**Hand-over after the visit: grinding robot for a rental fleet**

The customer rents grinding cells to tool makers and wants a six-axis robot arm on its own pedestal, with a gripper that holds taps against a belt grinder. Units change site every few months, are run by people new to robots, and get driven into their end stops. We plan 600 a year. It sells as a premium product, so uptime counts for more than the last saving.

What they need:
- 35 kg at the tool face, with its centre of mass up to 100 mm beyond the face and 80 mm off the axis. Reach 1813 mm from the base axis to the wrist centre.
- At least 160°/s on the three main axes and 300°/s on the wrist. The base turns at least 150° each way, the tool a full turn each way.
- Repeatability ±0.1 mm.
- 200 V supply, 1 kW mean power, IP54 in grinding dust and oil mist.
- Complete unit under 500 kg, its floor fixing within 900 x 900 mm on M20 anchors, the arm's foot 300 to 450 mm above the floor.
- An arm that is lifted off and set back must find its taught points again.
- After a full-speed, full-load run into an end stop, a fitter must get it working on site by changing small parts.

Given interfaces: tool face ISO 9409-1-50-4-M6; air at 5 bar through 6 mm hose; controller in its own cabinet, with heavy-duty plugs of sizes 24B and 10B. Taps weigh up to 2 kg and sit in arbors with a 10 mm square tang, of which 20 mm can be gripped. A tap must not drop when air or current fails.

The maker is a robot builder with a foundry and a gear shop. It cuts spur gears only, and all wiring is laid by hand.

---

**What the load does at full stretch**

The worst hold is the arm level, with the load's centre on the same line. A lower arm of 790 mm and a forearm of 860 mm, offset by 150, put the wrist centre 1663 mm from J2. J2 stands 150 mm off the base axis, which gives the 1813 mm. The load's centre lies 200 mm past the wrist centre and 80 mm off the axis, 215 mm away in all, so J5 can put it 1878 mm from J2.

- J2: 35 x 9.81 x 1.878 = 645 N m from the load. The links, estimated at 65, 28, 20 and 6 kg, add 9.81 x (65 x 0.35 + 28 x 0.94 + 20 x 1.39 + 6 x 1.69) = 853. Total 1498 N m.
- J3: 374 N m from the load and about 212 from the links, 586 in all.
- J4 and J5: 343 N x 0.215 m = 74 N m. J6: 343 x 0.08 = 27 N m.

**Why a jointed arm, and where iron stops**

A gantry over the same circle would be more than 3.6 m across, and the floor fixing must stay within 900 mm. A jointed arm stands on one foot.

Base, turret and lower arm are cast iron: grey for the base, ductile for the other two, which take the blows of the J2 stops. From the elbow outward the castings are A356 aluminium. J2 has only 52 N m in hand, which is 4 kg at the forearm. An iron forearm with the same 7 mm wall would add about 6 kg (430 x 490 x 7 mm, at 4.4 kg/dm³ more).

**Six drives against six loads**

| Axis | Motor | Ratio | Rated / peak, N m | Needed to hold |
|---|---|---|---|---|
| J1 | 2.5 kW | 133.6 | 980 / 2450 | none |
| J2 | 3 kW | 156 | 1550 / 3900 | 1498 |
| J3 | 1.4 kW | 141 | 590 / 1500 | 586 |
| J4 | 750 W | 64.9 | 145 / 330 | 74 |
| J5 | 1 kW | 81.8 | 130 / 280 | 74 |
| J6 | 400 W | 63 | 64 / 150 | 27 |

J1 carries no weight about its axis. The stretched, loaded arm has about 260 kg m², so the peak gives 2450 / 260 = 9.4 rad/s² and full speed in about a third of a second, the motor's own rotor not counted. J1, J2, J3 and J6 use bought cycloidal reducers whose own main bearings carry the next link.

**Getting wires through the turning joints**

A motor on the J1 axis would be simpler, but the harness would then need some 800 mm of slack outside the turret (340° at a radius of 135 mm), in the dust. So the J1 reducer is hollow, the motor stands beside it, and a 22-tooth pinion drives an 80-tooth centre gear. The wires rise through a 54 mm tube and twist by 170° over 542 mm between ties.

J4 has the same problem. A motor 156 mm long on the axis would block the bore. Three spur stages, 66/22 x 74/18 x 100/19, put it to one side and leave a 40 mm pipe for wires and two air hoses. The output gear turns in a crossed-roller bearing that allows 2450 N m of tilt, against about 1240 at J3's peak. The two slow stages have ground flanks and bored centres held to 0.03 mm.

**A narrow wrist, paid for in friction**

A J5 motor across the wrist would be 168 mm long, and over 200 with its reducer, all of it beside a wrist body that is 80 mm wide already. The wrist has to get in beside a belt. The motor therefore lies lengthwise in the forearm and drives a spur pair, 40/22, and a bought hypoid pair of 45:1. The hypoid slides and passes on about 61%: 3.2 x 40/22 x 0.98 x 45 x 0.61 = 156 N m, still above the 130 rated. The ring gear runs between a crossed-roller bearing and a needle bearing on the cheek cover. The J6 motor's leads cross J5 in a 390 mm spiral round the axis.

**Crashes that end in small parts**

With full load the arm has about 215 kg m² round J2, or ½ x 215 x π² = 1060 J at 180°/s, before its weight and the motor's rotor add theirs. A rubber block's force climbs from nothing, so it takes about half of what an even force takes under the same peak. Both J2 stops are therefore aluminium honeycomb that crushes at 30 MPa:
- front: 32 x 64 mm, 61.4 kN over 16 mm, 980 J
- rear: 38 x 32 mm, 36.5 kN over 33 mm, 1200 J

The brake, and at the front friction, must take the rest. Each bumper sits on a spigot under two M5 screws.

At J1 a 32 mm pin of soft S355 hangs from the turret and meets a 42CrMo4 dog in the base. It bends, and is sawn off and renewed. J3 has a rubber buffer.

**A gripper that fails shut**

A 32 mm cylinder pulls a drawbar whose pin closes two jaws through slanted slots. At 5 bar it pulls 0.5 x 691 mm² = 346 N, and a spring adds 152 N at half stroke. Each jaw presses with roughly 500 N after friction. The spring alone leaves about 150 N a jaw, and four vee faces at 106 N and a friction of 0.15 hold 64 N against a tap's 20 N. Without current the valve keeps the jaws shut. Jaws are case-hardened, and a sleeve keeps grit off the cam.

**Pedestal and foot**

A 300 mm square tube with a 10 mm wall stands between a 780 mm floor plate and a 400 mm mounting plate, all S235, welded. The foot stands 385 mm up, on four M16 screws and two 12 mm dowels that are to bring the arm back to its place. M12 threads in the foot and on the base's rear box take swivel eyes for slinging the folded arm. With J1 at -90° the front bumper's lug stands only 92 mm above the rear thread, which leaves too little room for eye and sling. J1 must first be turned until the lug is clear of it, and whether the arm then hangs level is to be tested. Both threads, at 22 and 214 mm, lie below its centre of mass (J2's axis is at 525), so on two slings it can tip over. Before release it needs lifting points above that centre, for its whole weight. A post beside the base carries a bar with a 16 mm pin.

**Making 600 a year**

- Large housings are sand cast with draft and milled on seats and joint faces. Cores need openings, so the forearm's two windows serve as core supports and later for wiring.
- Spur gears and pinion shafts are turned, hobbed, case-hardened and ground from 16MnCr5, which needs run-out beside the teeth.
- Plates, lugs and brackets are cut by laser, and folded where needed.
- The shoulder and elbow covers are moulded in ABS, 3 mm thick with 3° of draft.
- Motors, cycloidal reducers, bearings, seals, the hypoid pair, cylinder and valve are bought.

**Putting it together, and taking it apart**

The J1 reducer goes into the turret, which is lowered over the cable tube onto the base and screwed from below. Then follow the J2 drive and the lower arm. The elbow is built on the bench: the two J4 pinion shafts are meshed and lowered together. Wrist housing and wrist body join on the forearm. Harness, gear fillings and covers follow, and the gripper comes last. Wires are tied on both sides of each joint that they cross. The J6 plugs lie under the hose plate, so that the wrist comes off without pulling the harness. Gear rooms have plugs, and J4 a sight glass.

**Check against the brief**

- Payload: to be tested. By calculation J3 has 4 N m in hand and J2 52, on estimated masses. Weigh the first arm.
- Reach: met, 1813 mm.
- Speed: met by the ratios, 180, 180 and 200°/s, then 350, 350 and 400. Lifting the full load at full reach and speed is to be tested: J2 then needs at least 1498 x 3.14 = 4.7 kW for a moment, from a motor of 3 kW lasting. J5 is closest to its limit: 58.3 rpm x 81.8 = 4770 of its motor's 5000 rpm.
- Travel: met by the axes, base ±170°, tool ±450°. Whether the gripper's recoil hoses follow a full turn is to be tested.
- Repeatability: missed when the force reverses, otherwise to be tested. J4 has about 2 arcmin of play, 0.13 mm at a load that hangs below the wrist. At full reach J1's spur pair adds 0.2 / 80 / 36.75 x 1813 = 0.12 mm. Together they pass the 0.2 mm band, so J1's teeth must be thinned less; the reducers' own play has still to be added.
- 200 V: met, all six motors are wound for it. Mean power of 1 kW: to be tested.
- IP54: to be tested. The plastic covers and the elbow's rear box only guard; the motors and plugs under them are sealed themselves.
- Mass: met as drawn, about 419 kg; open again with the larger J1 reducer. Floor fixing: met, 780 mm square on M20 anchors. Foot height: met, 385 mm.
- Setting back on taught points: dowels provided, but too loose. Holes of 12.1 mm on 12 mm dowels 374 mm apart let the arm turn by 0.1 / 374 x 1813 = 0.5 mm each way at full reach, against ±0.1 mm. The holes must fit closer; then to be tested.
- Given interfaces: met, with four M6 on a 50 mm circle, 6 mm air fittings for 5 bar, sockets 24B and 10B, and vees 20 mm long for the 10 mm tang.
- Tap held without air or current: met by calculation for a tap that hangs plumb. Held level, it also tilts in the vees, which is to be tested. The hold against the belt isn't shown: the customer must name its force, to set against 4 x 354 x 0.15 = 212 N along the tap.
- Crash repair on site: missed in part. Bumpers and pin are quick to change, but a full J2 crash tilts the J1 bearing with an estimated 7000 N m, over the 4900 it allows for shocks. The J1 and J2 bearings must be inspected each time. A softer stop needs more travel than the castings leave. Before release J1 therefore needs a larger hollow reducer, with base, turret and J1 stop widened to suit. Its bearing must allow some 9500 N m in a shock, as J2's 16 N m brake can add 16 x 156 = 2500; whether all this stays within the 81 kg left below 500 is still to be worked out. J2's bearing load in the same crash has to be worked out against its own limit. Crush force and energy still need a crash test, as do J1's pin, which meets about 1280 J (½ x 260 x π²), and J3's rubber buffer, which meets about 350 J (½ x 57 x 3.49²). J4, J5 and J6 have no end stops: only the controller's limits keep their cables and hoses from being overtwisted. Before release J4 and J5 need stops with renewable buffers. A fixed stop cuts J4 from ±200° to under ±180°, and room for J5's must still be found, as the wrist body clears the cheek by only 2 mm. J6 twists only the gripper's outer hoses, which are small parts.
- Volume: the processes suit 600 a year. Cost: not costed, the two cover moulds included. Uptime: the life of gears, bearings and moving wires has to be worked out.

Two more limits come with the layout. The controller must ease J2 and J3 at full reach, to keep the J1 bearing within 2450 N m. And on this low pedestal the elbow meets the floor plate near +158° of J2 with the forearm level, and near +154° with it raised as far as J3 allows. A front bumper at +160° would come too late, so J2 ends at +140°, and the brief sets no figure for this travel. The arm meets the bumper a degree later and has crushed it at 149°, with some 35 mm left between elbow and plate. The bar beside the base is low enough for the bumper's lug to pass 6 mm above it as J1 turns. A forearm that points down meets the floor sooner, which the cell's own limits must prevent. The other changes needed before release are not in the model yet: it still has the smaller J1 reducer with the base, turret and J1 stop to match, the loose foot holes, the play in J1's spur pair and the low lifting threads, and no end stops on J4 and J5.

design.py (build123d, millimetres) builds the pieces and their assembly, and ends with product, the parts list, where each made piece names the folder of its shop programs. Its other words: bodies: what moves as one, the first standing still; joins: how the copies of a body hold; joints: a tree, each at 0 in the pose drawn; stops: copies that meet at the end of a range; loops: pins that close a linkage; couples: gears, screws, belts and cables; springs: their two ends; cables: drawn only; order: each copy with the way it comes from, and how far; show: about six seconds of the product at work; stands: false if it is held, hung or bolted down; mounted: what a wall, door or bench holds; along: threaded on before the wire is fixed; yearly: how many are made in a year; spec: the ratings, loads, sizes and flows of such a product; drives: what moves each axis; tools: tool points with their payload; unit: two parts of one bought reducer or screw; harnesses: wires and cables with their ends, holds and runs, cut to length; tolerances: datums, sizes and fits that matter, by piece. Part 1 of 6:

FILE: design.py
"""Six-axis arm of 35 kg payload and 1813 mm reach, with a gripper that holds taps against a belt grinder."""

import math
from functools import cache
from typing import NamedTuple

from build123d import *


# ---------------------------------------------------------------- words for the sizes
# A side ("+Y") is the way a face looks, a level its coordinate on that axis, and a spot the two other
# coordinates in the order x, y, z. An outline is a list of corners (a, b) or (a, b, radius).

class Cut(NamedTuple):
    """A machined feature: face, pocket, bore, seat (a bore that fits), sink (counterbore), cone (the same by a twist drill),
    groove (for an O-ring of that bore), drill, ream or tap (with its pitch, if fine)."""
    kind: str
    side: str
    level: float
    spots: list
    d: float = 0
    depth: float = 0
    pitch: float = 0


class Screws(NamedTuple):
    """Like screws whose heads bear on one level."""
    frame: Location
    d: float
    length: float
    side: str
    level: float
    spots: list
    norm: str = "ISO4762"


class FaceSeal(NamedTuple):
    """An O-ring between two faces, in a groove or in a counterbore round a spigot."""
    frame: Location
    side: str
    level: float
    spot: tuple
    bore: float
    kind: str = "groove"
    cord: float = 2


class Motor(NamedTuple):
    """A servo motor: sizes across, then lengths from the flange face."""
    square: float
    spigot: float
    circle: float
    screw: float
    shaft: float
    flange: float
    stator: float
    brake: float
    encoder: float
    reach: float
    keyed: float


class Reducer(NamedTuple):
    """A cycloidal reducer: diameters, then levels from the case's seating face toward the output."""
    flange_d: float
    spigot_d: float
    carrier_d: float
    pilot_d: float
    input_d: float
    back: float
    flange: float
    front: float
    output: float
    input: tuple


class Gear(NamedTuple):
    """A spur gear; thinned: what comes off each tooth for backlash, in modules."""
    module: float
    teeth: int
    width: float
    bore: float = 0
    thinned: float = 0.05


class Turned(NamedTuple):
    """A turned piece along z: where it starts, its steps (d, end), its bore, and the diameters that are ground."""
    start: float
    steps: list
    bore: float = 0
    ground: tuple = ()


class Bumper(NamedTuple):
    """A crush bumper along z: its honeycomb (long, wide, high), its cap's thickness, its stroke, and the ends and holes of its foot."""
    long: float
    wide: float
    high: float
    cap: float
    stroke: float
    foot: tuple
    holes: list


class Flange(NamedTuple):
    """A leg folded up from the edge start to end, which has the sheet on its left. Holes: (along, up, d)."""
    start: tuple
    end: tuple
    leg: float
    angle: float = 90
    holes: tuple = ()
    windows: tuple = ()


class Sheet(NamedTuple):
    """A piece of sheet. Holes: (a, b, d); a negative d is tapped. The inner bend radius is the thickness."""
    t: float
    outline: list
    holes: tuple = ()
    windows: tuple = ()
    flanges: tuple = ()


def polar(r, angle, centre=(0, 0)):
    return centre[0] + r * math.cos(math.radians(angle)), centre[1] + r * math.sin(math.radians(angle))


def ring(count, d, phase=0, centre=(0, 0)):
    return [polar(d / 2, phase + 360 * k / count, centre) for k in range(count)]


def grid(firsts, seconds):
    return [(a, b) for a in firsts for b in seconds]


def rect(a0, a1, b0, b1, r=0):
    return [(a0, b0, r), (a1, b0, r), (a1, b1, r), (a0, b1, r)]


def square(size, r=0, centre=(0, 0)):
    return rect(centre[0] - size / 2, centre[0] + size / 2, centre[1] - size / 2, centre[1] + size / 2, r)


def disc(d, centre=(0, 0)):
    return square(d, d / 2, centre)


def inset(outline, by):
    """The outline moved inward, with its radii."""
    points = [Vector(corner[:2]) for corner in outline]
    sense = math.copysign(1, sum(a.cross(b).Z for a, b in zip(points, points[1:] + points[:1])))
    moved = []
    for k, corner in enumerate(outline):
        before, after = (points[k] - points[k - 1]).normalized(), (points[(k + 1) % len(points)] - points[k]).normalized()
        both = before + after
        point = points[k] + Vector(-both.Y, both.X) * (sense * by / (1 + before.dot(after)))
        radius = corner[2] if len(corner) > 2 else 0
        moved.append((point.X, point.Y, radius and max(radius - by * math.copysign(1, sense * before.cross(after).Z), 3)))
    return moved


def sized(spots, d):
    return [(*spot, d) for spot in spots]


def apart(a, b):
    """The centre distance of two gears."""
    return a.module * (a.teeth + b.teeth) / 2


def meshed(wheel, turned, toward, pinion):
    """How far a pinion in the direction toward is turned, so that its gaps face the wheel's teeth."""
    return toward + 180 + (180 + (toward - turned) * wheel.teeth) / pinion.teeth


def level(axis, at):
    return {"X": Plane.YZ.offset(at), "Y": Plane.XZ.offset(-at), "Z": Plane.XY.offset(at)}[axis]


def way(side):
    return Vector(*(float(side[1] == axis) for axis in "XYZ")) * (1 if side[0] == "+" else -1)


def seat(side, at, spot=(0, 0), turned=0):
    """The place of a piece whose own z looks to that side; turned runs from the spot's first axis to its second."""
    plane = level(side[1], at)
    along = plane.from_local_coords(polar(1, turned)) - plane.origin
    return Plane(plane.from_local_coords(spot), along, way(side)).location


# ---------------------------------------------------------------- standards
PITCH = {3: 0.5, 4: 0.7, 5: 0.8, 6: 1, 8: 1.25, 10: 1.5, 12: 1.75, 16: 2, 42: 1.5}
CLEAR = {3: 3.4, 4: 4.5, 5: 5.5, 6: 6.6, 8: 9, 10: 11, 12: 13.5, 16: 18}  # ISO 273
CAP_HEAD = {3: (5.5, 2.5), 4: (7, 3), 5: (8.5, 4), 6: (10, 5), 8: (13, 6), 10: (16, 8), 12: (18, 10), 16: (24, 14)}  # ISO 4762
BUTTON_HEAD = {3: (5.7, 2), 4: (7.6, 2.5), 5: (9.5, 3)}  # ISO 7380
CLINCH = {5: (6.4, 8.7, 2), 6: (8.7, 11, 4)}  # clinch nuts: hole, d, height
KEY = {10: (3, 1.2), 14: (5, 2), 17: (5, 2), 22: (6, 2.5)}  # DIN 6885: width, height over the shaft
SHAFT_TAP = {10: 3, 14: 5, 22: 8}  # DIN 332: the thread in a shaft's end
PLUG_PITCH = 1  # DIN 906
GLAND_DEPTH, GLAND_WIDTH = {1.5: 1.2, 2: 1.6}, {1.2: 2, 1.6: 2.7}  # by cord, and by depth: 20% squeeze, 73% fill
GASKET_T, GASKET_GAP, SHIM_T = 0.5, 0.4, 0.5
PRESS = 0.02
LEAD_IN = 0.5
EDGE_BREAK = 0.5  # on cut edges that a hand meets
DRAFT = 1.5

# ---------------------------------------------------------------- axes and pose
FLOOR_PLATE_T, COLUMN_H, PLATE_T = 20, 340, 25
STAND_H = FLOOR_PLATE_T + COLUMN_H + PLATE_T
J2_OUT, J2_UP = 150, 525
LOWER_ARM, ELBOW_OFFSET, FOREARM, TO_FLANGE = 790, 150, 860, 100
SWUNG, LEAN, DIP = -90, 42, 31  # J1 from the base's front; the lower arm back from upright; the forearm below level
J2, J3, J5 = (-J2_OUT, J2_UP), (0, -ELBOW_OFFSET), (-FOREARM, 0)  # as spots in BASE, FORE and FORE
ARM_TOP = (0, LOWER_ARM)
RANGES = {"J1": (-170, 170), "J2": (-100, 140), "J3": (-75, 180), "J4": (-200, 200), "J5": (-140, 140), "J6": (-450, 450)}
BASE = Pos(0, 0, STAND_H)
ARM = BASE * Pos(-J2_OUT, 0, J2_UP) * Rot(0, LEAN, 0)
FORE = ARM * Pos(0, 0, LOWER_ARM) * Rot(0, -LEAN - DIP, 0) * Pos(0, 0, ELBOW_OFFSET)
WRIST = FORE * Pos(-FOREARM, 0, 0) * Rot(0, DIP, 0)
SIDE = FORE * Pos(0, -GASKET_GAP, 0)  # the side cover, on its gasket

# ---------------------------------------------------------------- drives
MAIN_MOTOR = Motor(130, 110, 145, 8, 22, 14, 138, 42, 38, 43, 22)
J3_MOTOR = Motor(90, 80, 100, 6, 14, 10, 122, 36, 34, 34, 20)
J4_MOTOR = Motor(80, 70, 90, 6, 10, 10, 92, 34, 30, 41, 10)
J5_MOTOR = Motor(80, 70, 90, 6, 10, 10, 104, 34, 30, 22, 10)
J6_MOTOR = Motor(60, 50, 70, 5, 10, 7, 78, 28, 24, 26, 10)
J1_REDUCER = Reducer(250, 199, 184, 100, 96, -28, 30, 38, 43, (-33, -8))
J2_REDUCER = Reducer(238, 202, 186, 110, 42, -38, 25, 35, 45, (-44, -10))
J3_REDUCER = Reducer(183, 152, 138, 76, 30, -26, 22, 32, 43, (-31, 0))
J6_REDUCER = Reducer(80, 50, 58, 31.5, 18, -3, 33, 33, 35, (4, 22))
J1_WHEEL, J1_PINION = Gear(2, 80, 18, 70), Gear(2, 22, 22, 22)
# The two slow stages of J4 have ground flanks and jig-bored centres: 0.03 and 0.02 of backlash, and 2 arcmin at the forearm in all.
GROUND_FLANKS = 0.01
J4_WHEEL, J4_SLOW_PINION = Gear(1.5, 100, 16, 45, GROUND_FLANKS), Gear(1.5, 19, 18, 0, GROUND_FLANKS)
J4_SLOW_WHEEL, J4_FAST_PINION = Gear(1, 74, 10, 17, GROUND_FLANKS), Gear(1, 18, 12, 0, GROUND_FLANKS)
J4_FAST_WHEEL, MOTOR_PINION = Gear(1, 66, 8, 14), Gear(1, 22, 10, 10)
J5_WHEEL = Gear(1, 40, 10, 10)  # the hypoid slides, and passes on 61%: 3.2 N m x 40/22 x 0.98 x 45 x 0.61 = 156 N m
J1_CYCLOID, J2_RATIO, J3_RATIO, HYPOID_TEETH, J6_RATIO = 36.75, 156, 141, 45, 63
SMALL_BEARING = (12, 28, 8)  # 6001
SLOW_BEARING, SLOW_BEARING_SUNK = (15, 35, 11), 9.5  # NJ 202, C0 10.2 kN against 3.6 kN at J4's peak; its depth in the lid
PINION_BEARING = (17, 40, 12)  # 7203 B, two in tandem each way: C 17.8 kN; 30 off the axis the hypoid pinion thrusts with 3.8 kN at the rated torque, 8.2 at the peak
# The ring gear runs between two bearings. The needles take 3.6 kN of the peak thrust, which leaves the crossed rollers 12.5 kN of their C0 of 22.
NEEDLE_BEARING, NEEDLE_SEAT = (26, 34, 16), 22  # NK 26/16, C0 26 kN, on an inner ring IR 22 x 26 x 16
J4_BEARING, J5_BEARING = (55, 138, 16), (35, 95, 15)  # crossed rollers; J4: C0 45 kN, or 2450 N m against 1240 at J3's peak
ROLLER_CIRCLE = {J4_BEARING: 108, J5_BEARING: 65}
J1_SEAL, J4_FRONT_SEAL, J4_REAR_SEAL, J5_SEAL = (60, 72, 7), (100, 112, 7), (45, 80, 10), (60, 72, 7)
HYPOID_SEAL, WRIST_SEAL = (20, 28, 4), (40, 47, 4)
PINION_HUBS = {J1_PINION: (36, 12, 6), MOTOR_PINION: (18, 5.5, 3)}  # d, length, set screw

# ---------------------------------------------------------------- stand and base (BASE)
PLATE, FLOOR_PLATE = square(400, 2), square(780, 5)
COLUMN, COLUMN_WALL, COLUMN_R = 300, 10, 20
FLOOR_SPOTS, FLOOR_HOLE = grid((-342, 342), (-342, -266, 266, 342)), 22  # for M20 floor anchors
POST, POST_H, BAR_END = rect(2, 77, -195, -175), 280, -376  # the front bumper's lug passes over the bar
POST_SPOTS, BAR_T, BAR_PIN, BAR_ROD, PLATE_HOLE = grid((20, 59), [-185]), 20, (40, -349), (16, 120), (-8, -181)
FOOT, FOOT_T, FOOT_SPOTS = 343, 25, grid((-150, 150), (-150, 150))
FOOT_DOWELS, FOOT_DOWEL = [(-112, -150), (112, 150)], (12, 24)  # they set the arm back on its taught points
# M12 in the foot, and blind in a pad on the rear box, for the two swivel eyes, 500 kg each, by which the folded arm is slung
LIFTING_SPOTS, LIFTING_PAD, LIFTING_PAD_TOP = [(112, -150), (-83, 163)], rect(-101, -65, 120, 180, 12), 214
LIFTING_COUNTERSINK = 14
FOOT_POCKET, FOOT_POCKET_DEPTH = [(168, 168, 18), (50, 168, 4), (168, 50, 4)], 3
BASE_TOP, BASE_PAD = 245, [(-150, 4, 6), (-148, -30, 90), (-137, -60, 6), (-114, -52, 6), (-125, 4, 6)]
BASE_SKIN = [(0, 0), (169, 0), (157, 242, 14), (98, 242), (95, BASE_TOP), (0, BASE_TOP)]
BASE_ROOM = [(0, 0), (156, 0), (145, 222, 16), (92, 222, 6), (84, 212, 4), (0, 212)]
BASE_BOX, BASE_BOX_H, BASE_REAR = rect(-112, 130, 60, 215, 12), 204, 190
BASE_WINDOW = rect(-88, 106, 40, 180, 10)
CONNECTOR_PLATE, CONNECTOR_T, CONNECTOR_GASKET_T = rect(-105, 123, 23, 197, 6), 6, 2
BASE_FACE = BASE_REAR - 0.8 * CONNECTOR_GASKET_T
CONNECTOR_FACE = BASE_REAR + CONNECTOR_T
TUBE_SEAT, TUBE_BORE, TUBE_TOP = 229, 54, 368
OUTLET_RIB, OUTLET_HEIGHT = rect(-14, 14, 90, 165, 4), 234  # the old grease leaves J1 below the reducer
# Heavy-duty housings of sizes 24B and 10B, so that neither plug fits the other's socket: spot and length of the cut-out
SOCKETS, SOCKET_W = {"Power": ((-68, 110), 112), "Signal": ((-8, 134), 65)}, 35
BATTERY_SPOT, BATTERY_BOX, CELL = (64, 134), 76, (34, 61.5)  # IEC R20
# Box and lid each have a rim, within which a sponge gasket is squeezed by 30%
BATTERY_FLANGE, BATTERY_LID, BATTERY_T, BATTERY_RIM, SPONGE_T, SPONGE_GAP = rect(-45, 45, -49, 49, 5), square(78, 5), 5, 1.2, 2, 1.4
BATTERY_HOLES, LID_HOLES = grid((-26, 26), (-43, 43)), grid((-33, 33), (-33, 33))
AIR_INLET, EARTH_SPOT, BOARD_SPOT, BOARD = (-32, 54), (-34, 80), (63, 66), (80, 40, 1.6)
BOARD_HOLES, STANDOFF = grid((-35, 35), (-15, 15)), 8
# The earth comes to an ear inside the base, and goes on from there to the connector plate; a lead outside bonds the pedestal
EARTH_EAR, EAR_FACE, EAR_SPOTS = [(-96, 32), (-45, 32), (-45, 59, 8), (-96, 59)], 150, grid((-76, -56), [50])
FOOT_EARTH, STAND_EARTH = (153, 104), (186, 104)

# ---------------------------------------------------------------- turret (BASE)
J1_SEAT = BASE_TOP + J1_REDUCER.output
TURRET_D, TURRET_TOP = 270, 362
J1_GEAR_ROOM = [(0, J1_SEAT), (90, J1_SEAT), (88, 345, 4), (0, 345)]
J1_GEAR_LEVEL, J1_MOTOR_SPOT = 321, (0, -apart(J1_WHEEL, J1_PINION))
J1_PAD, J1_PAD_LOW = [(-72, -170, 14), (72, -170, 14), (100, -60), (-120, -60), (-112, -150, 14)], 335
J2_MOTOR_FACE, J2_SEAT, SHOULDER_D = 40, 105, 246
NECK = [(-250, 462), (-200, 345, 14), (-125, 338, 20), (-80, 298, 10), (64, 298, 6), (60, 415, 10), (-36, 451, 10), (-36, 525)]
FRONT_LUG = [(-209, 338, 4), (-150, 338), (-150, 400), (-217, 400, 4)]
TURRET_RIB, TURRET_RIB_X = [(-70, 355), (45, 355), (45, 452), (25, 452, 10)], (-100, -84)
EYE_SPOT, EYE_LEVEL, SPARE_SPOT, SPARE_LEVEL = (-202, 82), 648, (-159, 82), 657  # the eye bears 140 kg: the turret, not the whole arm
EYE_RIB = [(-224, 614), (-204, 614), (-204, 645, 3), (-224, 645, 3)]
# The outrigger is sunk and cranked, so that the harness stays clear of the arm when the rear bumper is crushed
OUTRIGGER_T, OUTRIGGER_SEAT, OUTRIGGER_BED, OUTRIGGER_SPOTS, OUTRIGGER_LINE = 8, 334, rect(70, 100, 52, 140, 14), grid([85], (68, 88)), 62
OUTRIGGER = [(73, 55, 11), (97, 55, 11), (97, 126, 10), (74, 154, 10), (74, 262, 4), (50, 262, 4), (50, 146, 10), (73, 118, 10)]
SHOULDER_RIM, SHOULDER_FACE, COVER_WALL, COVER_DRAFT = 36, -195, 3, 3
SHOULDER_COVER = [(-200, 344, 50), (122, 344, 34), (122, 643, 40), (-32, 643, 34), (-62, 616, 24), (-258, 616, 64), (-258, 472, 80)]
SHOULDER_GATE, ELBOW_GATE, SPRUE_D, DIMPLE_D = (-72, 486), (26, -176), 5, 14  # the dimple round the sprue in each cover's face
SHOULDER_PLAN = [(-300, 80), (-300, -82), (-187, SHOULDER_FACE), (62, SHOULDER_FACE), (170, -95), (170, 80)]
SHOULDER_SIDE = [(80, 300), (SHOULDER_FACE - 20, 300), (SHOULDER_FACE - 20, 552), (-90, 677), (80, 677)]
SHOULDER_NOTCH, SHOULDER_NOTCH_TOP = [(-146, 60), (-140, -60), (-118, -174, 16), (84, -174, 16), (140, -60), (140, 60)], 366

# ---------------------------------------------------------------- lower arm (ARM)
ARM_OUTLINE = [(-138, -138, 138), (138, -138, 138), (138, 35, 138), (76, 190, 300), (97, 770, 200), (97, 887, 97),
               (-97, 887, 97), (-97, 770, 97), (-76, 640, 400), (-87, 255, 400), (-138, 50, 138)]
ARM_INNER, ARM_PARTING, ARM_OUTER, ARM_WALL = 140, 160, 226, 8
ARM_BACK = [(ARM_OUTER, -200), (ARM_OUTER, 620, 900), (186, 920), (300, 920), (300, -200)]
ARM_SKIRT, SKIRT_TAB, SKIRT_TAB_LEVEL = [(122, 152), (122, 130), (135, 130, 3), (136, 152)], rect(-137, -124, -7, 29, 4), 122
ARM_ROOT_FACE, ARM_ROOT_WEB, ARM_ROOT_POCKET = J2_SEAT + J2_REDUCER.output, 170, 176
ARM_TOP_WEB, ARM_TOP_POCKET, ARM_BOSS_D = 143, 136, 152
ARM_HOLES, ARM_HOLE_D = [(0, 277), (6, 454), (12, 631)], 40
ARM_WINDOW = [(0, 661, 12), (64, 668, 12), (64, 724, 10), (0, 702, 12)]
ARM_ROOT_WINDOW, ARM_TIE_PAD, ARM_COVER_HOLE, ARM_EARTH = rect(-30, 30, 176, 214, 10), 210, 90, (0, -38)
STOP_PAD, STOP_LEVEL, STOP_SPOT, STOP_SPARE, BUFFER, BUFFER_RECESS = rect(-56, 50, 188, 230, 20), 125, (26, 209), (-34, 209), (54, 30, 4), 26
PEG, PEG_SPIGOT = (50, 28), (28, 7)  # the steel under the black boss's rubber cap, and its spigot in the arm

# ---------------------------------------------------------------- end stops, about a degree past the ranges
OVERRUN = 0.7


def leant(spot, j2):
    """A spot of the lower arm in BASE, with J2 at that angle."""
    return polar(math.hypot(*spot), math.degrees(math.atan2(spot[1], spot[0])) + j2, J2)


# J1: a sleeved pin of soft steel hangs from the turret and meets a dog in the base, from either side. It bends under its boss at 2460 N m:
# the 1300 J of the stretched and loaded arm at full speed bend it by 30 degrees, with 44 kN at most. A bent pin is sawn off and renewed.
STOP_PIN_R, STOP_PIN_D, STOP_TIP, STOP_TIP_LEVEL = 154, 32, (26, 30), BASE_TOP + 5
TURRET_PIN, STOP_BOSS_LOW, STOP_BOSS_HIGH, STOP_BOSS_R = polar(STOP_PIN_R, 180 + SWUNG), 333, 378, 33
STOP_BOSS_FACE, STOP_BOSS_BEVEL = STOP_PIN_R + STOP_BOSS_R, [(STOP_BOSS_R, 370, 6), (18, STOP_BOSS_HIGH, 6)]  # the arm comes down to the bevel as it crushes the rear bumper
STOP_BOSS = [(-STOP_BOSS_R, STOP_BOSS_LOW), (STOP_BOSS_R, STOP_BOSS_LOW, 6), *STOP_BOSS_BEVEL, (-STOP_BOSS_R, STOP_BOSS_HIGH)]
DOG_ENDS, DOG_FOOT, DOG_T, DOG_SEAT, DOG_SHOULDER, DOG_TOP, DOG_FILLET = (132, 162), 72, 18, 227, 241, 269, 8.5
DOG_PAD = [(112, -56, 6), (155, -56, 6), (175, 0, 150), (155, 56, 6), (112, 56, 6)]
# J2: at each end the arm crushes a bumper of aluminium honeycomb, which yields at an even 30 MPa. A crushed bumper is unscrewed and renewed
CRUSH_MPA, BUMPER_FOOT_T, BUMPER_SOLE = 30, 5, 3  # the honeycomb is bonded to the sole of a recess in the foot
BUMPER_SPIGOT, BUMPER_PLAY = (10, 5), 0.2  # under the foot: it places the bumper and takes the arm's drag
FRONT_BUMPER = Bumper(32, 64, 23, 2, 16, (-16, 34), grid([27], (-20, 20)))
REAR_BUMPER = Bumper(38, 32, 47, 8, 33, (-36, 36), grid((-30, 30), [0]))


def bumper_height(size):
    return BUMPER_SOLE + size.high + size.cap


def slanted(outline, spot, up):
    """An outline (across, up) about a spot, with its second axis at the angle up."""
    return [(*polar(a, up - 90, polar(b, up, spot)), r) for a, b, r in outline]


# J2 backward: the arm's peg lands on a bumper in a notch of the turret's neck, which stands along the chord of the peg's way.
REAR_CONTACT, REAR_CRUSHED, REAR_STOP_TOP = RANGES["J2"][0] - OVERRUN, -110, STOP_LEVEL - 3
REAR_WAY = math.degrees(math.atan2(STOP_SPOT[1], STOP_SPOT[0])) + 90 + (REAR_CONTACT + REAR_CRUSHED) / 2
REAR_SPOT = polar(-BUFFER[0] / 2 - bumper_height(REAR_BUMPER), REAR_WAY, leant(STOP_SPOT, REAR_CONTACT))
REAR_BUMPER_AT = Pos(REAR_SPOT[0], REAR_STOP_TOP - REAR_BUMPER.wide / 2, REAR_SPOT[1]) * Rot(0, 90 - REAR_WAY, 0)
REAR_STOP, REAR_NOTCH = (slanted(outline, REAR_SPOT, REAR_WAY) for outline in (rect(-48, 44, -40, 0, 3), rect(-44, 60, -8, 70, 6)))
REAR_NOTCH_FLOOR = REAR_STOP_TOP - REAR_BUMPER.wide - 4
# J2 forward: the arm's flank meets a bumper on a lug of the turret's far side, and has crushed it at 149 degrees, before the elbow
# reaches the floor plate. The lug's underside rises toward the J1 stop pin, which needs room to bend.
FRONT_CONTACT, BUMPER_Y, BUMPER_ALONG, FRONT_STOP_BACK = RANGES["J2"][1] + OVERRUN, 177, 85, -20
FLANK_WAY = math.degrees(math.atan2(ARM_OUTLINE[-2][1] - ARM_OUTLINE[-1][1], ARM_OUTLINE[-2][0] - ARM_OUTLINE[-1][0]))
FLANK_SPOT, BUMPER_WAY = polar(BUMPER_ALONG, FLANK_WAY, ARM_OUTLINE[-1]), FLANK_WAY - 90 + FRONT_CONTACT
FLANK_PAD = slanted([(-10, -120, 0), (14, -40, 20), (14, 50, 20), (-10, 130, 0)], FLANK_SPOT, FLANK_WAY)  # the arm's wall is thicker where it strikes
BUMPER_SPOT = polar(-bumper_height(FRONT_BUMPER), BUMPER_WAY, leant(FLANK_SPOT, FRONT_CONTACT))
BUMPER_AT = Pos(BUMPER_SPOT[0], BUMPER_Y, BUMPER_SPOT[1]) * Rot(0, 90 - BUMPER_WAY, 0)
FRONT_STOP_LOW = polar(FRONT_BUMPER.foot[0], BUMPER_WAY - 90, BUMPER_SPOT)
FRONT_STOP_HIGH = polar((STOP_BOSS_HIGH - BUMPER_SPOT[1]) / math.sin(math.radians(BUMPER_WAY - 90)), BUMPER_WAY - 90, BUMPER_SPOT)
FRONT_STOP_UNDER = 306
FRONT_STOP = [FRONT_STOP_HIGH, FRONT_STOP_LOW, (FRONT_STOP_LOW[0], FRONT_STOP_UNDER, 4), (-62, FRONT_STOP_UNDER, 6),
              (FRONT_STOP_BACK, STOP_BOSS_LOW + 3, 6), (FRONT_STOP_BACK, FRONT_STOP_HIGH[1], 6)]
FRONT_STOP_TOP = BUMPER_Y + FRONT_BUMPER.wide / 2
# J3: a buffer on a post of the elbow's far side meets one flank of the lower arm at each end.
J3_STOP, J3_STOP_LEVEL = (-123, -66), 148
J3_POST = [(0, 60), (31, 60), (28, ARM_INNER - 3, 3), (22, ARM_INNER - 2), (21, J3_STOP_LEVEL), (0, J3_STOP_LEVEL)]

# ---------------------------------------------------------------- elbow (FORE)
J3_MOTOR_FACE, J3_SEAT, ELBOW_D = 30, 75, 194
ARM_TOP_FACE = J3_SEAT + J3_REDUCER.output
ELBOW_NECK = [(-40, -236), (0, -150), (0, -56), (-110, -56), (-160, -56), (-160, -125, 20)]
CASE_RIM, CASE_FLOOR, CASE_REAR, LID_T = -168, -125, -105, 12
LID_FACE = CASE_RIM - GASKET_GAP  # the gasket also gives the pinion shafts their end float
CASE_FRONT = LID_FACE - LID_T
CASE_TOP, CASE_BOTTOM, CASE_NEAR, CASE_FAR = 111, -104, -180, 100
CASE = [(-142, CASE_BOTTOM, 20), (48, CASE_BOTTOM, 14), (CASE_FAR, -46, 14), (CASE_FAR, 46, 14), (38, CASE_TOP, 14),
        (-38, CASE_TOP, 14), (CASE_NEAR, 10, 14), (CASE_NEAR, -62, 20)]
CASE_SPOTS = [(65, 69), (30, 101), (-32, 101), (-78, 71), (-124, 38), (-169, 5), (-171, -54), (-136, -94), (-74, -95),
              (-14, -95), (43, -94), (90, -42), (91, 20)]
DOWEL_PRESS, DOWEL_SLIP = 6 - PRESS, 6.05  # the reamed holes for a 6 mm dowel
CASE_DOWELS, CASE_WALL = [(0, 101), (-105, -95)], 17
FRAME, FRAME_END, FRAME_WALL = rect(-148, 52, -47, 76, 6), -42, 6
SIDE_BOSSES, SIDE_LEVEL = [rect(-162, -140, -55, -33, 5), rect(-122, -98, -90, -66, 6), rect(-116, -72, -32, 14, 6)], -184
SIDE_PLUGS, SIGHT_SPOT, SIDE_SPARE = [(-151, -44), (-110, -78), (-86, 2)], (-104, -19), (-103, 3)
OIL_WAYS = [(SIGHT_SPOT, -157, 8), (SIDE_PLUGS[1], -136, 5), (SIDE_PLUGS[2], -153, 8)]  # to sight glass, drain and vent: spot, y, d
CASE_RIBS = [(-138, -130), (-120, -112)]
CASE_RIB = [(-96, 62), (-138, 32), (-132, 52, 3), (-108, 69, 3)]
J4_SLOW_WAY, J4_FAST_WAY, J4_MOTOR_WAY = 208, 166, 55  # the spur train fills the case's side lobe
J4_SLOW = polar(apart(J4_WHEEL, J4_SLOW_PINION), J4_SLOW_WAY)
J4_FAST = polar(apart(J4_SLOW_WHEEL, J4_FAST_PINION), J4_FAST_WAY, J4_SLOW)
J4_MOTOR_SPOT = polar(apart(J4_FAST_WHEEL, MOTOR_PINION), J4_MOTOR_WAY, J4_FAST)
J4_MOTOR_FACE, J4_BEARING_SEAT, J4_TEETH_LEVEL, PIPE_BORE, PIPE_ENDS = -95, -122, -155, 40, (-198, -105)
# Behind the pipe a sponge disc shuts the forearm. It is slit to each hole, and closes round the wires and the two hoses
DUST_DISC_T, DUST_DISC_HOLES = 8, [(7, 5, 13), (-8, -2, 14)]
BOX_FRONT, BOX_REAR, BOX_T = -60, 170, 2  # sheet that is stiff enough to be tumbled
BOX_NEAR, BOX_FAR, BOX_TOP, BOX_BOTTOM = FRAME[0][0] - 1, FRAME[1][0] + 1, FRAME[2][1], FRAME[0][1]  # inside
BOX_SIDE_SPOT, GUARD_T, PANEL_T = (-51, -30), 4, 3
ELBOW_RIM, ELBOW_FACE = 29, -185
ELBOW_COVER = [(-62, -268, 28), (-26, -304, 28), (96, -304, 28), (118, -270, 28), (118, -90, 28), (74, -54, 28), (-62, -54, 28)]
ELBOW_FRONT_NOTCH = [(-60, -194, 10), (60, -200), (60, -144), (-60, -150, 10)]  # for the tool's lead and hose
ELBOW_STEP, ELBOW_STEP_LEVEL = rect(-100, -40, -219, -20, 6), -140  # it leaves room for the tool's plug and air elbow
ELBOW_STEP_R = 2  # in the step's corners; their outsides have one wall more
ELBOW_FACET = Plane((0, ELBOW_FACE, -88), z_dir=(-0.5, -0.7, 0.55))
ELBOW_TOP_NOTCH = [(22, -50, 12), (58, -50, 12), (62, 60), (18, 60)]  # for the wrist's cables
ELBOW_ENTRY, ENTRY_D = (92, -229), 42
PANEL_Y, TOOL_SOCKET, SOCKET_CIRCLE, AIR_OUTLET = -152, (-87, -133), 43, (-86, -177)
VALVE, VALVE_PLATE_T = rect(-163, -101, -32, -10, 2), 6

# ---------------------------------------------------------------- forearm and wrist housing (FORE)
ROOT, ROOT_D, ROOT_WEB, FOREARM_END, BULKHEAD, FOREARM_WALL = -181.5, 112, -204, -712, -690, 7
PLATE_FACE, COVER_FACE, CHEEK_IN, CHEEK_OUT, FOREARM_STEP = -52, -44, 42, 98, -451
# x, near side, far side, half height, radii: near, far top, far bottom
FOREARM_ROWS = [(-285, -40, 40, 40, 20, 30, 30), (-309, PLATE_FACE, 57, 57, 8, 40, 40), (-445, PLATE_FACE, 57, 57, 8, 40, 40),
                (-500, PLATE_FACE, 98, 64, 8, 44, 16), (FOREARM_END, PLATE_FACE, 98, 64, 8, 24, 16)]
HOSE_WINDOW, MOTOR_BAY, MOTOR_WINDOW = rect(-440, -320, -33, 33, 10), rect(-684, -490, -40, 40, 10), rect(4, 92, -54.5, 28.5, 7)
# The plugs of J6 lie on a shelf under the hose plate, clear of the wires that twist; their leads come in under the wall between the windows
PLUG_SHELF = [(-412, -40), (-312, -40), (-312, 40), (-412, 40), (-412, 17, 3), (-382, 17, 8), (-382, -17, 8), (-412, -17, 3)]
SHELF_FACE, SHELF_T, SHELF_TIES, LEAD_WAY, LEAD_WAY_ROOF = -30, 6, grid([-404], (-29, 29)), rect(-500, -428, -30, 30), -36
FOREARM_PAD, FOREARM_PAD_W = [(-462, 52), (-402, 52), (-408, 63, 4), (-457, 63, 4)], 40
FOREARM_TIE_PAD, FOREARM_TIE_SPOT = 82, (-504, -20)
HOSE_PLATE, HOSE_HOLE, HOSE_HOLE_D = rect(-450, -310, -48, 48, 4), (-398, 2), 36
SIDE_COVER = [(-907, -47, 47), (-750, -47), (-735, -50), (-453, -50, 6), (-453, 50, 6), (-735, 50), (-750, 47), (-907, 47, 47)]
SIDE_COVER_TOP, SIDE_COVER_RAMP, SIDE_FLANGE, SIDE_FLANGE_TOP = -72, -482, rect(-738, -496, -62, 62, 8), -49
SIDE_PADS = [(-705, -679), (-557, -531)]
SIDE_CHANNEL, SIDE_ROOF, SIDE_FLOOR = rect(-716, -488, -40, 40, 10), -67, -48
# The J6 motor's leads lie in a loop round the J5 axis, which winds up and opens in this room
LOOP_ROOM, LOOP_ROOF = [(-901, -41, 41), (-850, -41, 40), (-828, -34, 40), (-700, -34), (-700, 34), (-828, 34, 40), (-850, 41, 40), (-901, 41, 41)], -64
SIDE_TIE, SIDE_DOWELS = -730, grid([-741], (-41, 41))  # the dowels centre the lip seal on the J5 tube
WRIST_PLATE, WRIST_WINDOW, WRIST_PLATE_T = rect(-858, -720, -35, 35, 6), rect(-842, -736, -20, 20, 8), 1.5
WRIST_PLATE_SEAT = SIDE_COVER_TOP + WRIST_PLATE_T + GASKET_GAP
CLIP_SPOT, HOSE_CLIP = (-831, 40), (16, 12.5)
THROAT = [(FOREARM_END, -63), (FOREARM_END, 63), (-737, 63, 3), (-754, 38, 6), (-754, -38, 6), (-737, -63, 3)]
CHEEK = [(FOREARM_END, -63), (FOREARM_END, 63), (-740, 63, 20), (-775, 56, 20), (-886, 56, 10), (-916, 26, 10),
         (-916, -26, 10), (-886, -56, 10), (-775, -56, 20), (-740, -63, 20)]
WRIST_DOWELS, WRIST_SCREW_SEAT = [(-26, 0), (60, 40)], -728
J5_BEARING_SEAT, HYPOID_SPOT, HYPOID_D, HYPOID_TIP = 50, (73, -30), 15, -844
HYPOID_BEARINGS, J5_GEAR_LEVEL, RETAINER_T = [-803 + k * PINION_BEARING[2] for k in range(4)], -731, 3
J5_MOTOR_WAY = 147
J5_MOTOR_SPOT = polar(apart(J5_WHEEL, MOTOR_PINION), J5_MOTOR_WAY, HYPOID_SPOT)
J5_MOTOR_HOLES = ring(4, J5_MOTOR.circle, 45, J5_MOTOR_SPOT)  # the last lies over the spur gear: its screw goes into a nut in the motor plate
RING_GEAR_BACK, CHEEK_SPIGOT, CHEEK_COVER_FACE, CHEEK_COVER_D, CHEEK_HOLES = 87, 93, CHEEK_OUT + GASKET_GAP + 3, 119, ring(8, 107, 22.5)

# ---------------------------------------------------------------- wrist and gripper (WRIST)
WRIST_SIDE, HUB_PILOT = 40, 30
HUB_BOSS_D, HUB_SEAT = 59.5, 45  # the hub's screws and pins end blind in this boss, so the J5 oil stays out of the J6 motor's room
WRIST_PLAN, WRIST_SEAM, WRIST_FLOOR, J6_SEAT, TAIL_R = rect(-40, 52, -WRIST_SIDE, WRIST_SIDE, 9), 30, -43, -55, 97
TAIL_CENTRE, TAIL_WALL = (5, 0), 4.5
WRIST_ROOM = rect(-33, 33, -35, 31, 10)  # the J6 motor stands in the tilting body, under the tail
WRIST_CABLE_HOLE, TIE_TONGUE, TIE_TONGUE_WAY = 36, 10, 215  # the J5 tube ends in a tongue for the loop's tie
TUBE_FLANGE, TUBE_PAD = (58, 1.5), rect(-30, 30, -WRIST_SIDE, -30)  # three screws hold the tube, unevenly spaced so that the tongue has one place
TUBE_SPOTS = [polar(25.5, TIE_TONGUE_WAY + angle) for angle in (70, 180, 290)]
J5_CIRCLE, J5_PIN, J5_PIN_DEEP = 45, (6, 45), 8  # two spring pins clock hub, bearing, shim and ring gear, and carry their torque
J5_PINS = ring(2, J5_CIRCLE)
J6_GREASE_WAY = (0, -49.5)  # in at the front of the wrist body, out at its back
FLANGE_D, FLANGE_RECESS, FLANGE_SPOTS, FLANGE_DOWEL = 63, 31.5, ring(4, 50), polar(25, 45)  # ISO 9409-1-50-4-M6
ADAPTER_D, ADAPTER_T, ADAPTER_NECK_D, ADAPTER_NECK_END, CYLINDER_TOP, CYLINDER_END, CYLINDER = 70, 12, 36, -140, -179, -241, 46
NOSE_FLANGE, NOSE_SHOULDER, NOSE_D, NOSE_END, NOSE_BORE = 54, -259, 44, -328, 20
SLEEVE_WALL, SLEEVE_ENDS, SLEEVE_SCREW = 1, (NOSE_END, NOSE_SHOULDER - 0.5), (0, -306)  # the sleeve keeps grit off the greased cam and pivots
NOSE_CORE = NOSE_D - 2 * SLEEVE_WALL - 0.3
JAW_T, JAW_PIVOT, DRAW_PIN, STROKE, CAM_ANGLE, PIVOT_PIN, CAM_PIN = 16, (12, -302), -277, 8, 18, (6, 28), (8, 18)
# A jaw is drawn at half stroke, where its vee lies along a corner of the 10 mm square tang of a work arbor, 20 long, with 500 N.
# The vee ends below the pivots, so all of it opens: to 11.2 at its heel. Pin and slot are hard, and meet with 1200 MPa
TANG, VEE_HEEL, CAM_MIDDLE = 10, -316, (0, DRAW_PIN - STROKE / 2)
JAW = [(3, -336, 1), (16, -336, 3), (19, -300, 10), (7, -268, 6), (-10, -268, 6), (-10, -291, 6), (3, -294, 8.5)]
JAW_STEP, TONGUE_T, DRAWBAR = -296, 6, (-244, -258, -285)


def cam_lean(pin):
    """The slant of a jaw's slot with the cam pin at that level."""
    x, z = JAW_PIVOT
    offset = Vector(x, z - CAM_MIDDLE[1]).dot(Vector(polar(1, CAM_ANGLE)))
    return math.degrees(math.atan2(x, pin - z) - math.asin(offset / math.hypot(x, pin - z)))


JAW_SHUT = Pos(JAW_PIVOT[0], 0, JAW_PIVOT[1]) * Rot(0, CAM_ANGLE - cam_lean(DRAW_PIN), 0) * Pos(-JAW_PIVOT[0], 0, -JAW_PIVOT[1])


# ---------------------------------------------------------------- screws
def socket_holes(long):
    return grid((-16, 16), (-long / 2 - 9, long / 2 + 9))


J4_BEARING_FACE = J4_BEARING_SEAT - J4_BEARING[2]
J5_BEARING_FACE = J5_BEARING_SEAT + J5_BEARING[2]
J5_MOTOR_FLANGE = FOREARM_END + RETAINER_T + J5_MOTOR.flange
SCREWS = {
    "Anchor screw": Screws(BASE, 16, 45, "+Z", FOOT_T - FOOT_POCKET_DEPTH - 1, FOOT_SPOTS),
    "Post screw": Screws(BASE, 8, 30, "-Z", -15, POST_SPOTS),
    "Bar screw": Screws(BASE, 8, 25, "+Z", POST_H + 11, POST_SPOTS),
    "Bar set screw": Screws(BASE, 8, 16, "-Y", BAR_PIN[1] - BAR_ROD[0] / 2 - 16, [(BAR_PIN[0], POST_H + BAR_T / 2)], "ISO4026"),
    "Connector plate screw": Screws(BASE, 5, 16, "+Y", CONNECTOR_FACE, grid((-97, -26, 44, 115), (31, 189))),
    "Socket screw": Screws(BASE, 4, 10, "+Y", CONNECTOR_FACE + 4, [(x + a, z + b) for (x, z), long in SOCKETS.values() for a, b in socket_holes(long)]),
    "Battery box screw": Screws(BASE, 4, 10, "+Y", CONNECTOR_FACE + BATTERY_T, [(BATTERY_SPOT[0] + a, BATTERY_SPOT[1] + b) for a, b in BATTERY_HOLES]),
    "Battery lid screw": Screws(BASE, 4, 12, "+Y", CONNECTOR_FACE + 2 * BATTERY_T, [(BATTERY_SPOT[0] + a, BATTERY_SPOT[1] + b) for a, b in LID_HOLES]),
    "Board screw": Screws(BASE, 3, 14, "-Y", BASE_REAR - STANDOFF - BOARD[2], [(BOARD_SPOT[0] + a, BOARD_SPOT[1] + b) for a, b in BOARD_HOLES]),
    "Earth screw": Screws(BASE, 5, 8, "-Y", BASE_REAR - 1, [EARTH_SPOT]),
    "Base earth screw": Screws(BASE, 5, 10, "+Y", EAR_FACE + 1, EAR_SPOTS),
    "Foot earth screw": Screws(BASE, 5, 10, "+Z", FOOT_T - FOOT_POCKET_DEPTH + 1, [FOOT_EARTH]),
    "Stand earth screw": Screws(BASE, 5, 10, "+Z", 1, [STAND_EARTH]),
    "Stop dog screw": Screws(BASE, 10, 25, "+Z", BASE_TOP - 10, grid([sum(DOG_ENDS) / 2], (-24, 24))),
    "Stop pin screw": Screws(BASE, 8, 30, "+Y", STOP_BOSS_FACE - 2, [(0, STOP_BOSS_HIGH - 14)]),
    "J1 tube screw": Screws(BASE, 5, 12, "+Z", TUBE_SEAT + 4, ring(4, 80, 45)),
    "J1 carrier screw": Screws(BASE, 12, 50, "-Z", 214, ring(10, 132)),
    "J1 case screw": Screws(BASE, 8, 45, "-Z", J1_SEAT - J1_REDUCER.flange, ring(14, 233)),
    "J1 gear screw": Screws(BASE, 5, 20, "+Z", J1_GEAR_LEVEL + J1_WHEEL.width - 5, ring(6, 84)),
    "J1 motor screw": Screws(BASE, 8, 25, "+Z", TURRET_TOP + MAIN_MOTOR.flange, ring(4, MAIN_MOTOR.circle, 45, J1_MOTOR_SPOT)),
    "J1 grease plug": Screws(BASE, 10, 8, "+Z", TURRET_TOP, [(70, 14), (-70, 14)], "DIN906"),
    "J1 grease outlet": Screws(BASE, 10, 8, "+Y", OUTLET_RIB[2][1], [(0, OUTLET_HEIGHT)], "DIN906"),
    "Pad screw": Screws(BASE, 6, 10, "-Y", J1_PAD[0][1], grid((-66, 0), [349])),
    "J2 motor screw": Screws(BASE, 8, 25, "-Y", J2_MOTOR_FACE - MAIN_MOTOR.flange, ring(4, MAIN_MOTOR.circle, 45, J2)),
    "J2 grease plug": Screws(BASE, 10, 8, "-Y", J2_MOTOR_FACE, [polar(84, a, J2) for a in (0, 270)], "DIN906"),
    "J2 case screw": Screws(BASE, 8, 40, "+Y", J2_SEAT + J2_REDUCER.flange, ring(18, 221, 0, J2)),
    "Back plate screw": Screws(BASE, 6, 12, "-Y", J2_MOTOR_FACE - 3, [(-44, 400), (44, 400), (-44, 540)]),
    "Outrigger screw": Screws(BASE, 5, 16, "+Z", OUTRIGGER_SEAT + OUTRIGGER_T, OUTRIGGER_SPOTS, "ISO7380"),
    "Front bumper screw": Screws(BASE * BUMPER_AT, 5, 12, "+Z", BUMPER_FOOT_T, FRONT_BUMPER.holes),
    "Rear bumper screw": Screws(BASE * REAR_BUMPER_AT, 5, 12, "+Z", BUMPER_FOOT_T, REAR_BUMPER.holes),
    "J2 carrier screw": Screws(ARM, 12, 40, "+Y", ARM_ROOT_WEB, ring(14, 142)),
    "J2 grease outlet": Screws(ARM, 8, 8, "+Y", ARM_ROOT_WEB + 1, ring(2, 70), "DIN906"),
    "J3 grease outlet": Screws(ARM, 8, 8, "+Y", ARM_TOP_WEB + 1, ring(2, 50, 0, ARM_TOP), "DIN906"),
    "Arm earth screw": Screws(ARM, 5, 8, "+Y", ARM_ROOT_WEB + 2, [ARM_EARTH]),
    "Arm cover screw": Screws(ARM, 5, 12, "+Y", ARM_OUTER + 4, ring(4, 196, 45)),
    "Buffer screw": Screws(ARM, 12, 40, "-Y", STOP_LEVEL - 17, [STOP_SPOT]),
    "J3 carrier screw": Screws(ARM, 10, 40, "+Y", ARM_TOP_WEB, ring(10, 100, 0, ARM_TOP)),
    "J3 case screw": Screws(FORE, 8, 40, "+Y", J3_SEAT + J3_REDUCER.flange, ring(16, 168, 0, J3)),  # they hold 3150 N m by friction, twice the peak
    "J3 motor screw": Screws(FORE, 6, 20, "-Y", J3_MOTOR_FACE - J3_MOTOR.flange, ring(4, J3_MOTOR.circle, 45, J3)),
    "J3 grease plug": Screws(FORE, 10, 8, "-Y", J3_MOTOR_FACE, [polar(60, a, J3) for a in (0, 270)], "DIN906"),
    "J3 buffer screw": Screws(FORE, 12, 35, "+Y", J3_STOP_LEVEL + 17, [J3_STOP]),
    "J4 motor screw": Screws(FORE, 6, 20, "+X", J4_MOTOR_FACE + J4_MOTOR.flange, ring(4, J4_MOTOR.circle, 45, J4_MOTOR_SPOT)),
    "J4 bearing screw": Screws(FORE, 5, 20, "-X", J4_BEARING_FACE + 5.5, ring(12, 126)),
    "Forearm screw": Screws(FORE, 6, 70, "+X", J4_BEARING_SEAT, ring(12, 68)),
    "Case lid screw": Screws(FORE, 6, 25, "-X", CASE_FRONT, CASE_SPOTS),
    "J4 oil plug": Screws(FORE, 8, 8, "-Y", SIDE_LEVEL, SIDE_PLUGS, "DIN906"),
    "Box screw": Screws(FORE, 4, 8, "+Z", FRAME[2][1] + BOX_T, grid([-51], (-95, -25)), "ISO7380"),
    "Near box screw": Screws(FORE, 4, 8, "-Y", BOX_NEAR - BOX_T, [BOX_SIDE_SPOT], "ISO7380"),
    "Far box screw": Screws(FORE, 4, 8, "+Y", BOX_FAR + BOX_T, [BOX_SIDE_SPOT], "ISO7380"),
    "Panel screw": Screws(FORE, 5, 12, "-Z", CASE_BOTTOM - PANEL_T, grid((-150, -120), [-56])),

    "Tool socket screw": Screws(FORE, 3, 6, "+Y", PANEL_Y + PANEL_T + 3, ring(4, SOCKET_CIRCLE, 45, TOOL_SOCKET)),
    "Guard screw": Screws(FORE, 5, 12, "+Y", CASE_FAR + GUARD_T, grid([-140], (-22, 6)), "ISO7380"),
    "Valve plate screw": Screws(FORE, 5, 16, "+Z", CASE_TOP + VALVE_PLATE_T, grid((-138, -116), [14]), "ISO7380"),
    "Valve screw": Screws(FORE, 3, 25, "+Z", CASE_TOP + VALVE_PLATE_T + 20, grid((-140, -110), [-21])),
    "Hose plate screw": Screws(FORE, 5, 10, "-Y", PLATE_FACE - GASKET_GAP - 2, grid((-443, -380, -317), (-42, 42))),
    "Side cover screw": Screws(SIDE, 5, 16, "-Y", SIDE_FLANGE_TOP, grid((-728, -654, -580, -506), (-55, 55)) + grid([-461], (-42, 42))),
    "Wrist plate screw": Screws(SIDE, 4, 8, "-Y", SIDE_COVER_TOP, grid((-851, -789, -727), (-29, 29))),
    "Clip screw": Screws(SIDE, 5, 10, "-Y", SIDE_COVER_TOP - 2, [CLIP_SPOT], "ISO7380"),
    "Wrist housing screw": Screws(FORE, 8, 30, "-X", WRIST_SCREW_SEAT, [(-21, -46), (-4, -46), (-18, 46), (3, 46), (24, 46)]),
    "J5 motor screw": Screws(FORE, 6, 25, "+X", J5_MOTOR_FLANGE, J5_MOTOR_HOLES[:3]),
    "J5 plate screw": Screws(FORE, 6, 20, "+X", J5_MOTOR_FLANGE, J5_MOTOR_HOLES[3:]),
    "J5 bearing screw": Screws(FORE, 4, 16, "+Y", J5_BEARING_FACE - 6.5, ring(12, 83, 15, J5)),
    "Cheek cover screw": Screws(FORE, 4, 10, "+Y", CHEEK_COVER_FACE, [(x - FOREARM, z) for x, z in CHEEK_HOLES], "ISO7380"),
    "J5 oil plug": Screws(FORE, 8, 8, "-X", -915, grid([76], (-10, 10)), "DIN906"),
    "Ring gear screw": Screws(WRIST, 5, 50, "+Y", RING_GEAR_BACK, [spot for k, spot in enumerate(ring(12, J5_CIRCLE)) if k % 6]),
    "J5 tube screw": Screws(WRIST, 3, 6, "-Y", -WRIST_SIDE - TUBE_FLANGE[1], TUBE_SPOTS, "ISO7380"),
    "J6 motor screw": Screws(WRIST, 5, 16, "+Z", WRIST_FLOOR + J6_MOTOR.flange, ring(4, J6_MOTOR.circle, 45)),
    "J2 input screw": Screws(BASE, 8, 16, "+Y", J2_MOTOR_FACE + MAIN_MOTOR.reach + 3.5, [J2]),
    "J3 input screw": Screws(FORE, 5, 16, "+Y", J3_MOTOR_FACE + J3_MOTOR.reach + 5.5, [J3]),
    "J6 input screw": Screws(WRIST, 3, 10, "-Z", WRIST_FLOOR - J6_MOTOR.reach - 4.5, [(0, 0)]),
    "Tail screw": Screws(WRIST, 4, 45, "+Z", WRIST_SEAM + 37, grid([42], (-22, 22))),
    "J6 case screw": Screws(WRIST, 4, 35, "-Z", J6_SEAT - 28, ring(16, 70, 11.25)),  # they hold 315 N m by friction, twice the peak
    "J6 grease plug": Screws(WRIST, 5, 6, "+X", WRIST_PLAN[1][0] - 2, [J6_GREASE_WAY], "ISO4026"),
    "J6 grease outlet": Screws(WRIST, 5, 6, "-X", WRIST_PLAN[0][0] + 2, [J6_GREASE_WAY], "ISO4026"),
    "Flange screw": Screws(WRIST, 5, 12, "-Z", 5.5 - TO_FLANGE, ring(8, 46, 22.5)),
    "Adapter screw": Screws(WRIST, 6, 20, "-Z", -TO_FLANGE - ADAPTER_T, FLANGE_SPOTS),
    "Gripper screw": Screws(WRIST, 4, 80, "-Z", CYLINDER_END - 10, grid((-19, 19), (-19, 19))),
    "Sleeve screw": Screws(WRIST, 3, 6, "-Y", -NOSE_D / 2, [SLEEVE_SCREW], "ISO7380"),
}

# ---------------------------------------------------------------- O-rings of the gear rooms
FACE_SEALS = {
    "J1 tube O-ring": FaceSeal(BASE, "+Z", TUBE_SEAT, (0, 0), J1_SEAL[0], "bore"),
    "J1 carrier O-ring": FaceSeal(BASE, "+Z", BASE_TOP, (0, 0), 106),
    "J1 motor O-ring": FaceSeal(BASE, "+Z", TURRET_TOP, J1_MOTOR_SPOT, MAIN_MOTOR.spigot, "bore"),
    "J2 motor O-ring": FaceSeal(BASE, "-Y", J2_MOTOR_FACE, J2, MAIN_MOTOR.spigot, "bore"),
    "J2 carrier O-ring": FaceSeal(ARM, "-Y", ARM_ROOT_FACE, (0, 0), 116),
    "J3 carrier O-ring": FaceSeal(ARM, "-Y", ARM_TOP_FACE, ARM_TOP, 80),
    "J3 motor O-ring": FaceSeal(FORE, "-Y", J3_MOTOR_FACE, J3, J3_MOTOR.spigot, "bore"),
    "J4 motor O-ring": FaceSeal(FORE, "+X", J4_MOTOR_FACE, J4_MOTOR_SPOT, J4_MOTOR.spigot, "bore"),
    "J4 inner O-ring": FaceSeal(FORE, "+X", ROOT, (0, 0), 52),
    "J4 outer O-ring": FaceSeal(FORE, "+X", ROOT, (0, 0), 80),
    "J5 hub O-ring": FaceSeal(WRIST, "+Y", HUB_SEAT, (0, 0), 53, cord=1.5),
    "J5 tube O-ring": FaceSeal(WRIST, "-Y", -WRIST_SIDE, (0, 0), WRIST_SEAL[0], "bore", 1.5),
    "J6 motor O-ring": FaceSeal(WRIST, "+Z", WRIST_FLOOR, (0, 0), J6_MOTOR.spigot, "bore"),
    "J6 case O-ring": FaceSeal(WRIST, "-Z", J6_SEAT, (0, 0), 55),
}

# ---------------------------------------------------------------- sheet metal and gaskets
LUG_T, LUG_W, LUG_FOOT, LUG_HOLE, CLINCH_HOLE, SHORT_LUG, LONG_LUG = 3, 16, 16, 9, CLINCH[5][0], 24, 150


def lug(leg):
    """An angle that stands on a motor face and leans in with the cover's wall."""
    return Sheet(LUG_T, rect(-LUG_FOOT, 0, -LUG_W / 2, LUG_W / 2), [(-LUG_HOLE, 0, 5.5)],
                 flanges=[Flange((0, -LUG_W / 2), (0, LUG_W / 2), leg, 90 + COVER_DRAFT, [(LUG_W / 2, leg - 8, CLINCH_HOLE)])])


def lug_place(outline, rim, foot, edge, along):
    """Where a lug stands, so far along that edge of a cover's rim, with its foot on that level."""
    a, b = (Vector(corner[:2]) for corner in (outline[edge], outline[(edge + 1) % len(outline)]))
    run = (b - a).normalized()
    out, lean = Vector(run.Y, -run.X), math.radians(COVER_DRAFT)
    inset = (COVER_WALL + 2 * LUG_T) / math.cos(lean) + (rim - foot + 2 * LUG_T) * math.tan(lean)
    spot = a + run * along - out * inset
    return seat("-Y", foot, (spot.X, spot.Y), math.degrees(math.atan2(out.Y, out.X)))


def lug_screw(place, leg):
    """The place of the screw that holds a cover on a lug."""
    return place * Pos(0, 0, 2 * LUG_T) * Rot(0, -COVER_DRAFT, 0) * Pos(2 * LUG_T + COVER_WALL, 0, leg - 8) * Rot(0, 90, 0)


def lug_spots(lugs):
    return [(p.X, p.Z) for p in ((place * Pos(-LUG_HOLE, 0)).position for place, _ in lugs)]


SHOULDER_LUGS = [(lug_place(SHOULDER_COVER, SHOULDER_RIM, J2_MOTOR_FACE - raised, edge, along), leg)
                 for edge, along, leg, raised in ((4, 80, SHORT_LUG, 0), (5, 93, SHORT_LUG, 0), (6, 50, LONG_LUG, 0), (2, 96, SHORT_LUG, 3))]
ELBOW_LUGS = [(lug_place(ELBOW_COVER, ELBOW_RIM, J3_MOTOR_FACE, edge, along), leg)
              for edge, along, leg in ((6, 192, LONG_LUG), (1, 80, SHORT_LUG), (3, 150, SHORT_LUG))]
SCREWS["Turret lug screw"] = Screws(BASE, 5, 10, "-Y", J2_MOTOR_FACE - LUG_T, lug_spots(SHOULDER_LUGS[:3]))
SCREWS["Plate lug screw"] = Screws(BASE, 5, 10, "-Y", J2_MOTOR_FACE - 3 - LUG_T, lug_spots(SHOULDER_LUGS[3:]))
SCREWS["Elbow lug screw"] = Screws(FORE, 5, 10, "-Y", J3_MOTOR_FACE - LUG_T, lug_spots(ELBOW_LUGS))


# Angles that the harness is tied to: frame, side, level, the spot of the leg's outer face and the way that it looks, leg
SHORT_BRACKET, LONG_BRACKET, TALL_BRACKET, WIDE_BRACKET = 30, 110, 190, 32
J1_BRACKETS = ("Base", "Turret")  # these take the twist of J1: they are wide, and have two screws
BRACKETS = {
    "Base": (BASE, "-Y", BASE_REAR, (2, 66), 90, LONG_BRACKET),
    "Turret": (BASE, "+Z", TURRET_TOP, (-34, 0), 0, TALL_BRACKET),
    "Root": (ARM, "+Y", ARM_ROOT_WEB + 1, (-10, 42), 0, SHORT_BRACKET),
    "Arm": (ARM, "-Y", ARM_TIE_PAD, (ARM_HOLES[2][0] + 11, ARM_HOLES[2][1]), 0, SHORT_BRACKET),
    "Elbow": (FORE, "-Y", J3_MOTOR_FACE, (ELBOW_ENTRY[0], ELBOW_ENTRY[1] - 13), 90, SHORT_BRACKET),
    "Box": (FORE, "+X", J4_MOTOR_FACE, (0, 42), 270, LONG_BRACKET),
    "Forearm": (FORE, "-Y", FOREARM_TIE_PAD, (FOREARM_TIE_SPOT[0], FOREARM_TIE_SPOT[1] + 13), 90, LONG_BRACKET),
}
BRACKET_AT = {name: frame * seat(*where) * Pos(-2 * LUG_T, 0) for name, (frame, *where, _) in BRACKETS.items()}
SCREWS.update({f"{name} bracket screw": Screws(frame, 5, 8 if name == "Base" else 10, side, face + LUG_T * sum(way(side)),
                                               [polar(across, turn + 90, polar(-LUG_HOLE - 2 * LUG_T, turn, spot))
                                                for across in ((-WIDE_BRACKET / 4, WIDE_BRACKET / 4) if name in J1_BRACKETS else [0])])
               for name, (frame, side, face, spot, turn, _) in BRACKETS.items()})


def bracket(leg, wide=LUG_W):
    across = (-wide / 4, wide / 4) if wide > LUG_W else [0]
    return Sheet(LUG_T, rect(-LUG_FOOT, 0, -wide / 2, wide / 2), sized(grid([-LUG_HOLE], across), 5.5),
                 flanges=[Flange((0, -wide / 2), (0, wide / 2), leg, holes=[(wide / 2 + off, leg - up, 5) for off, up in grid(across, (5, 21))])])


def passing(name):
    return sized(SCREWS[name].spots, CLEAR[SCREWS[name].d])


def threaded(name):
    return sized(SCREWS[name].spots, -SCREWS[name].d)


BOX_LEG, BOX_LONG = BOX_TOP - BOX_T - BOX_BOTTOM, BOX_REAR - 2 * BOX_T
BOX_TIES, BOX_TIE_LEVEL = (8, -22), 36
BOX_SIDE_UP = BOX_TOP - BOX_T - BOX_SIDE_SPOT[1]
HOOD_SLOT, FLOOR_SLOT = rect(BOX_FRONT - 20, 20, -38, -8, 10), rect(BOX_FRONT - 20, 70, -40, 4, 14)  # the box slides on past hoses and harness
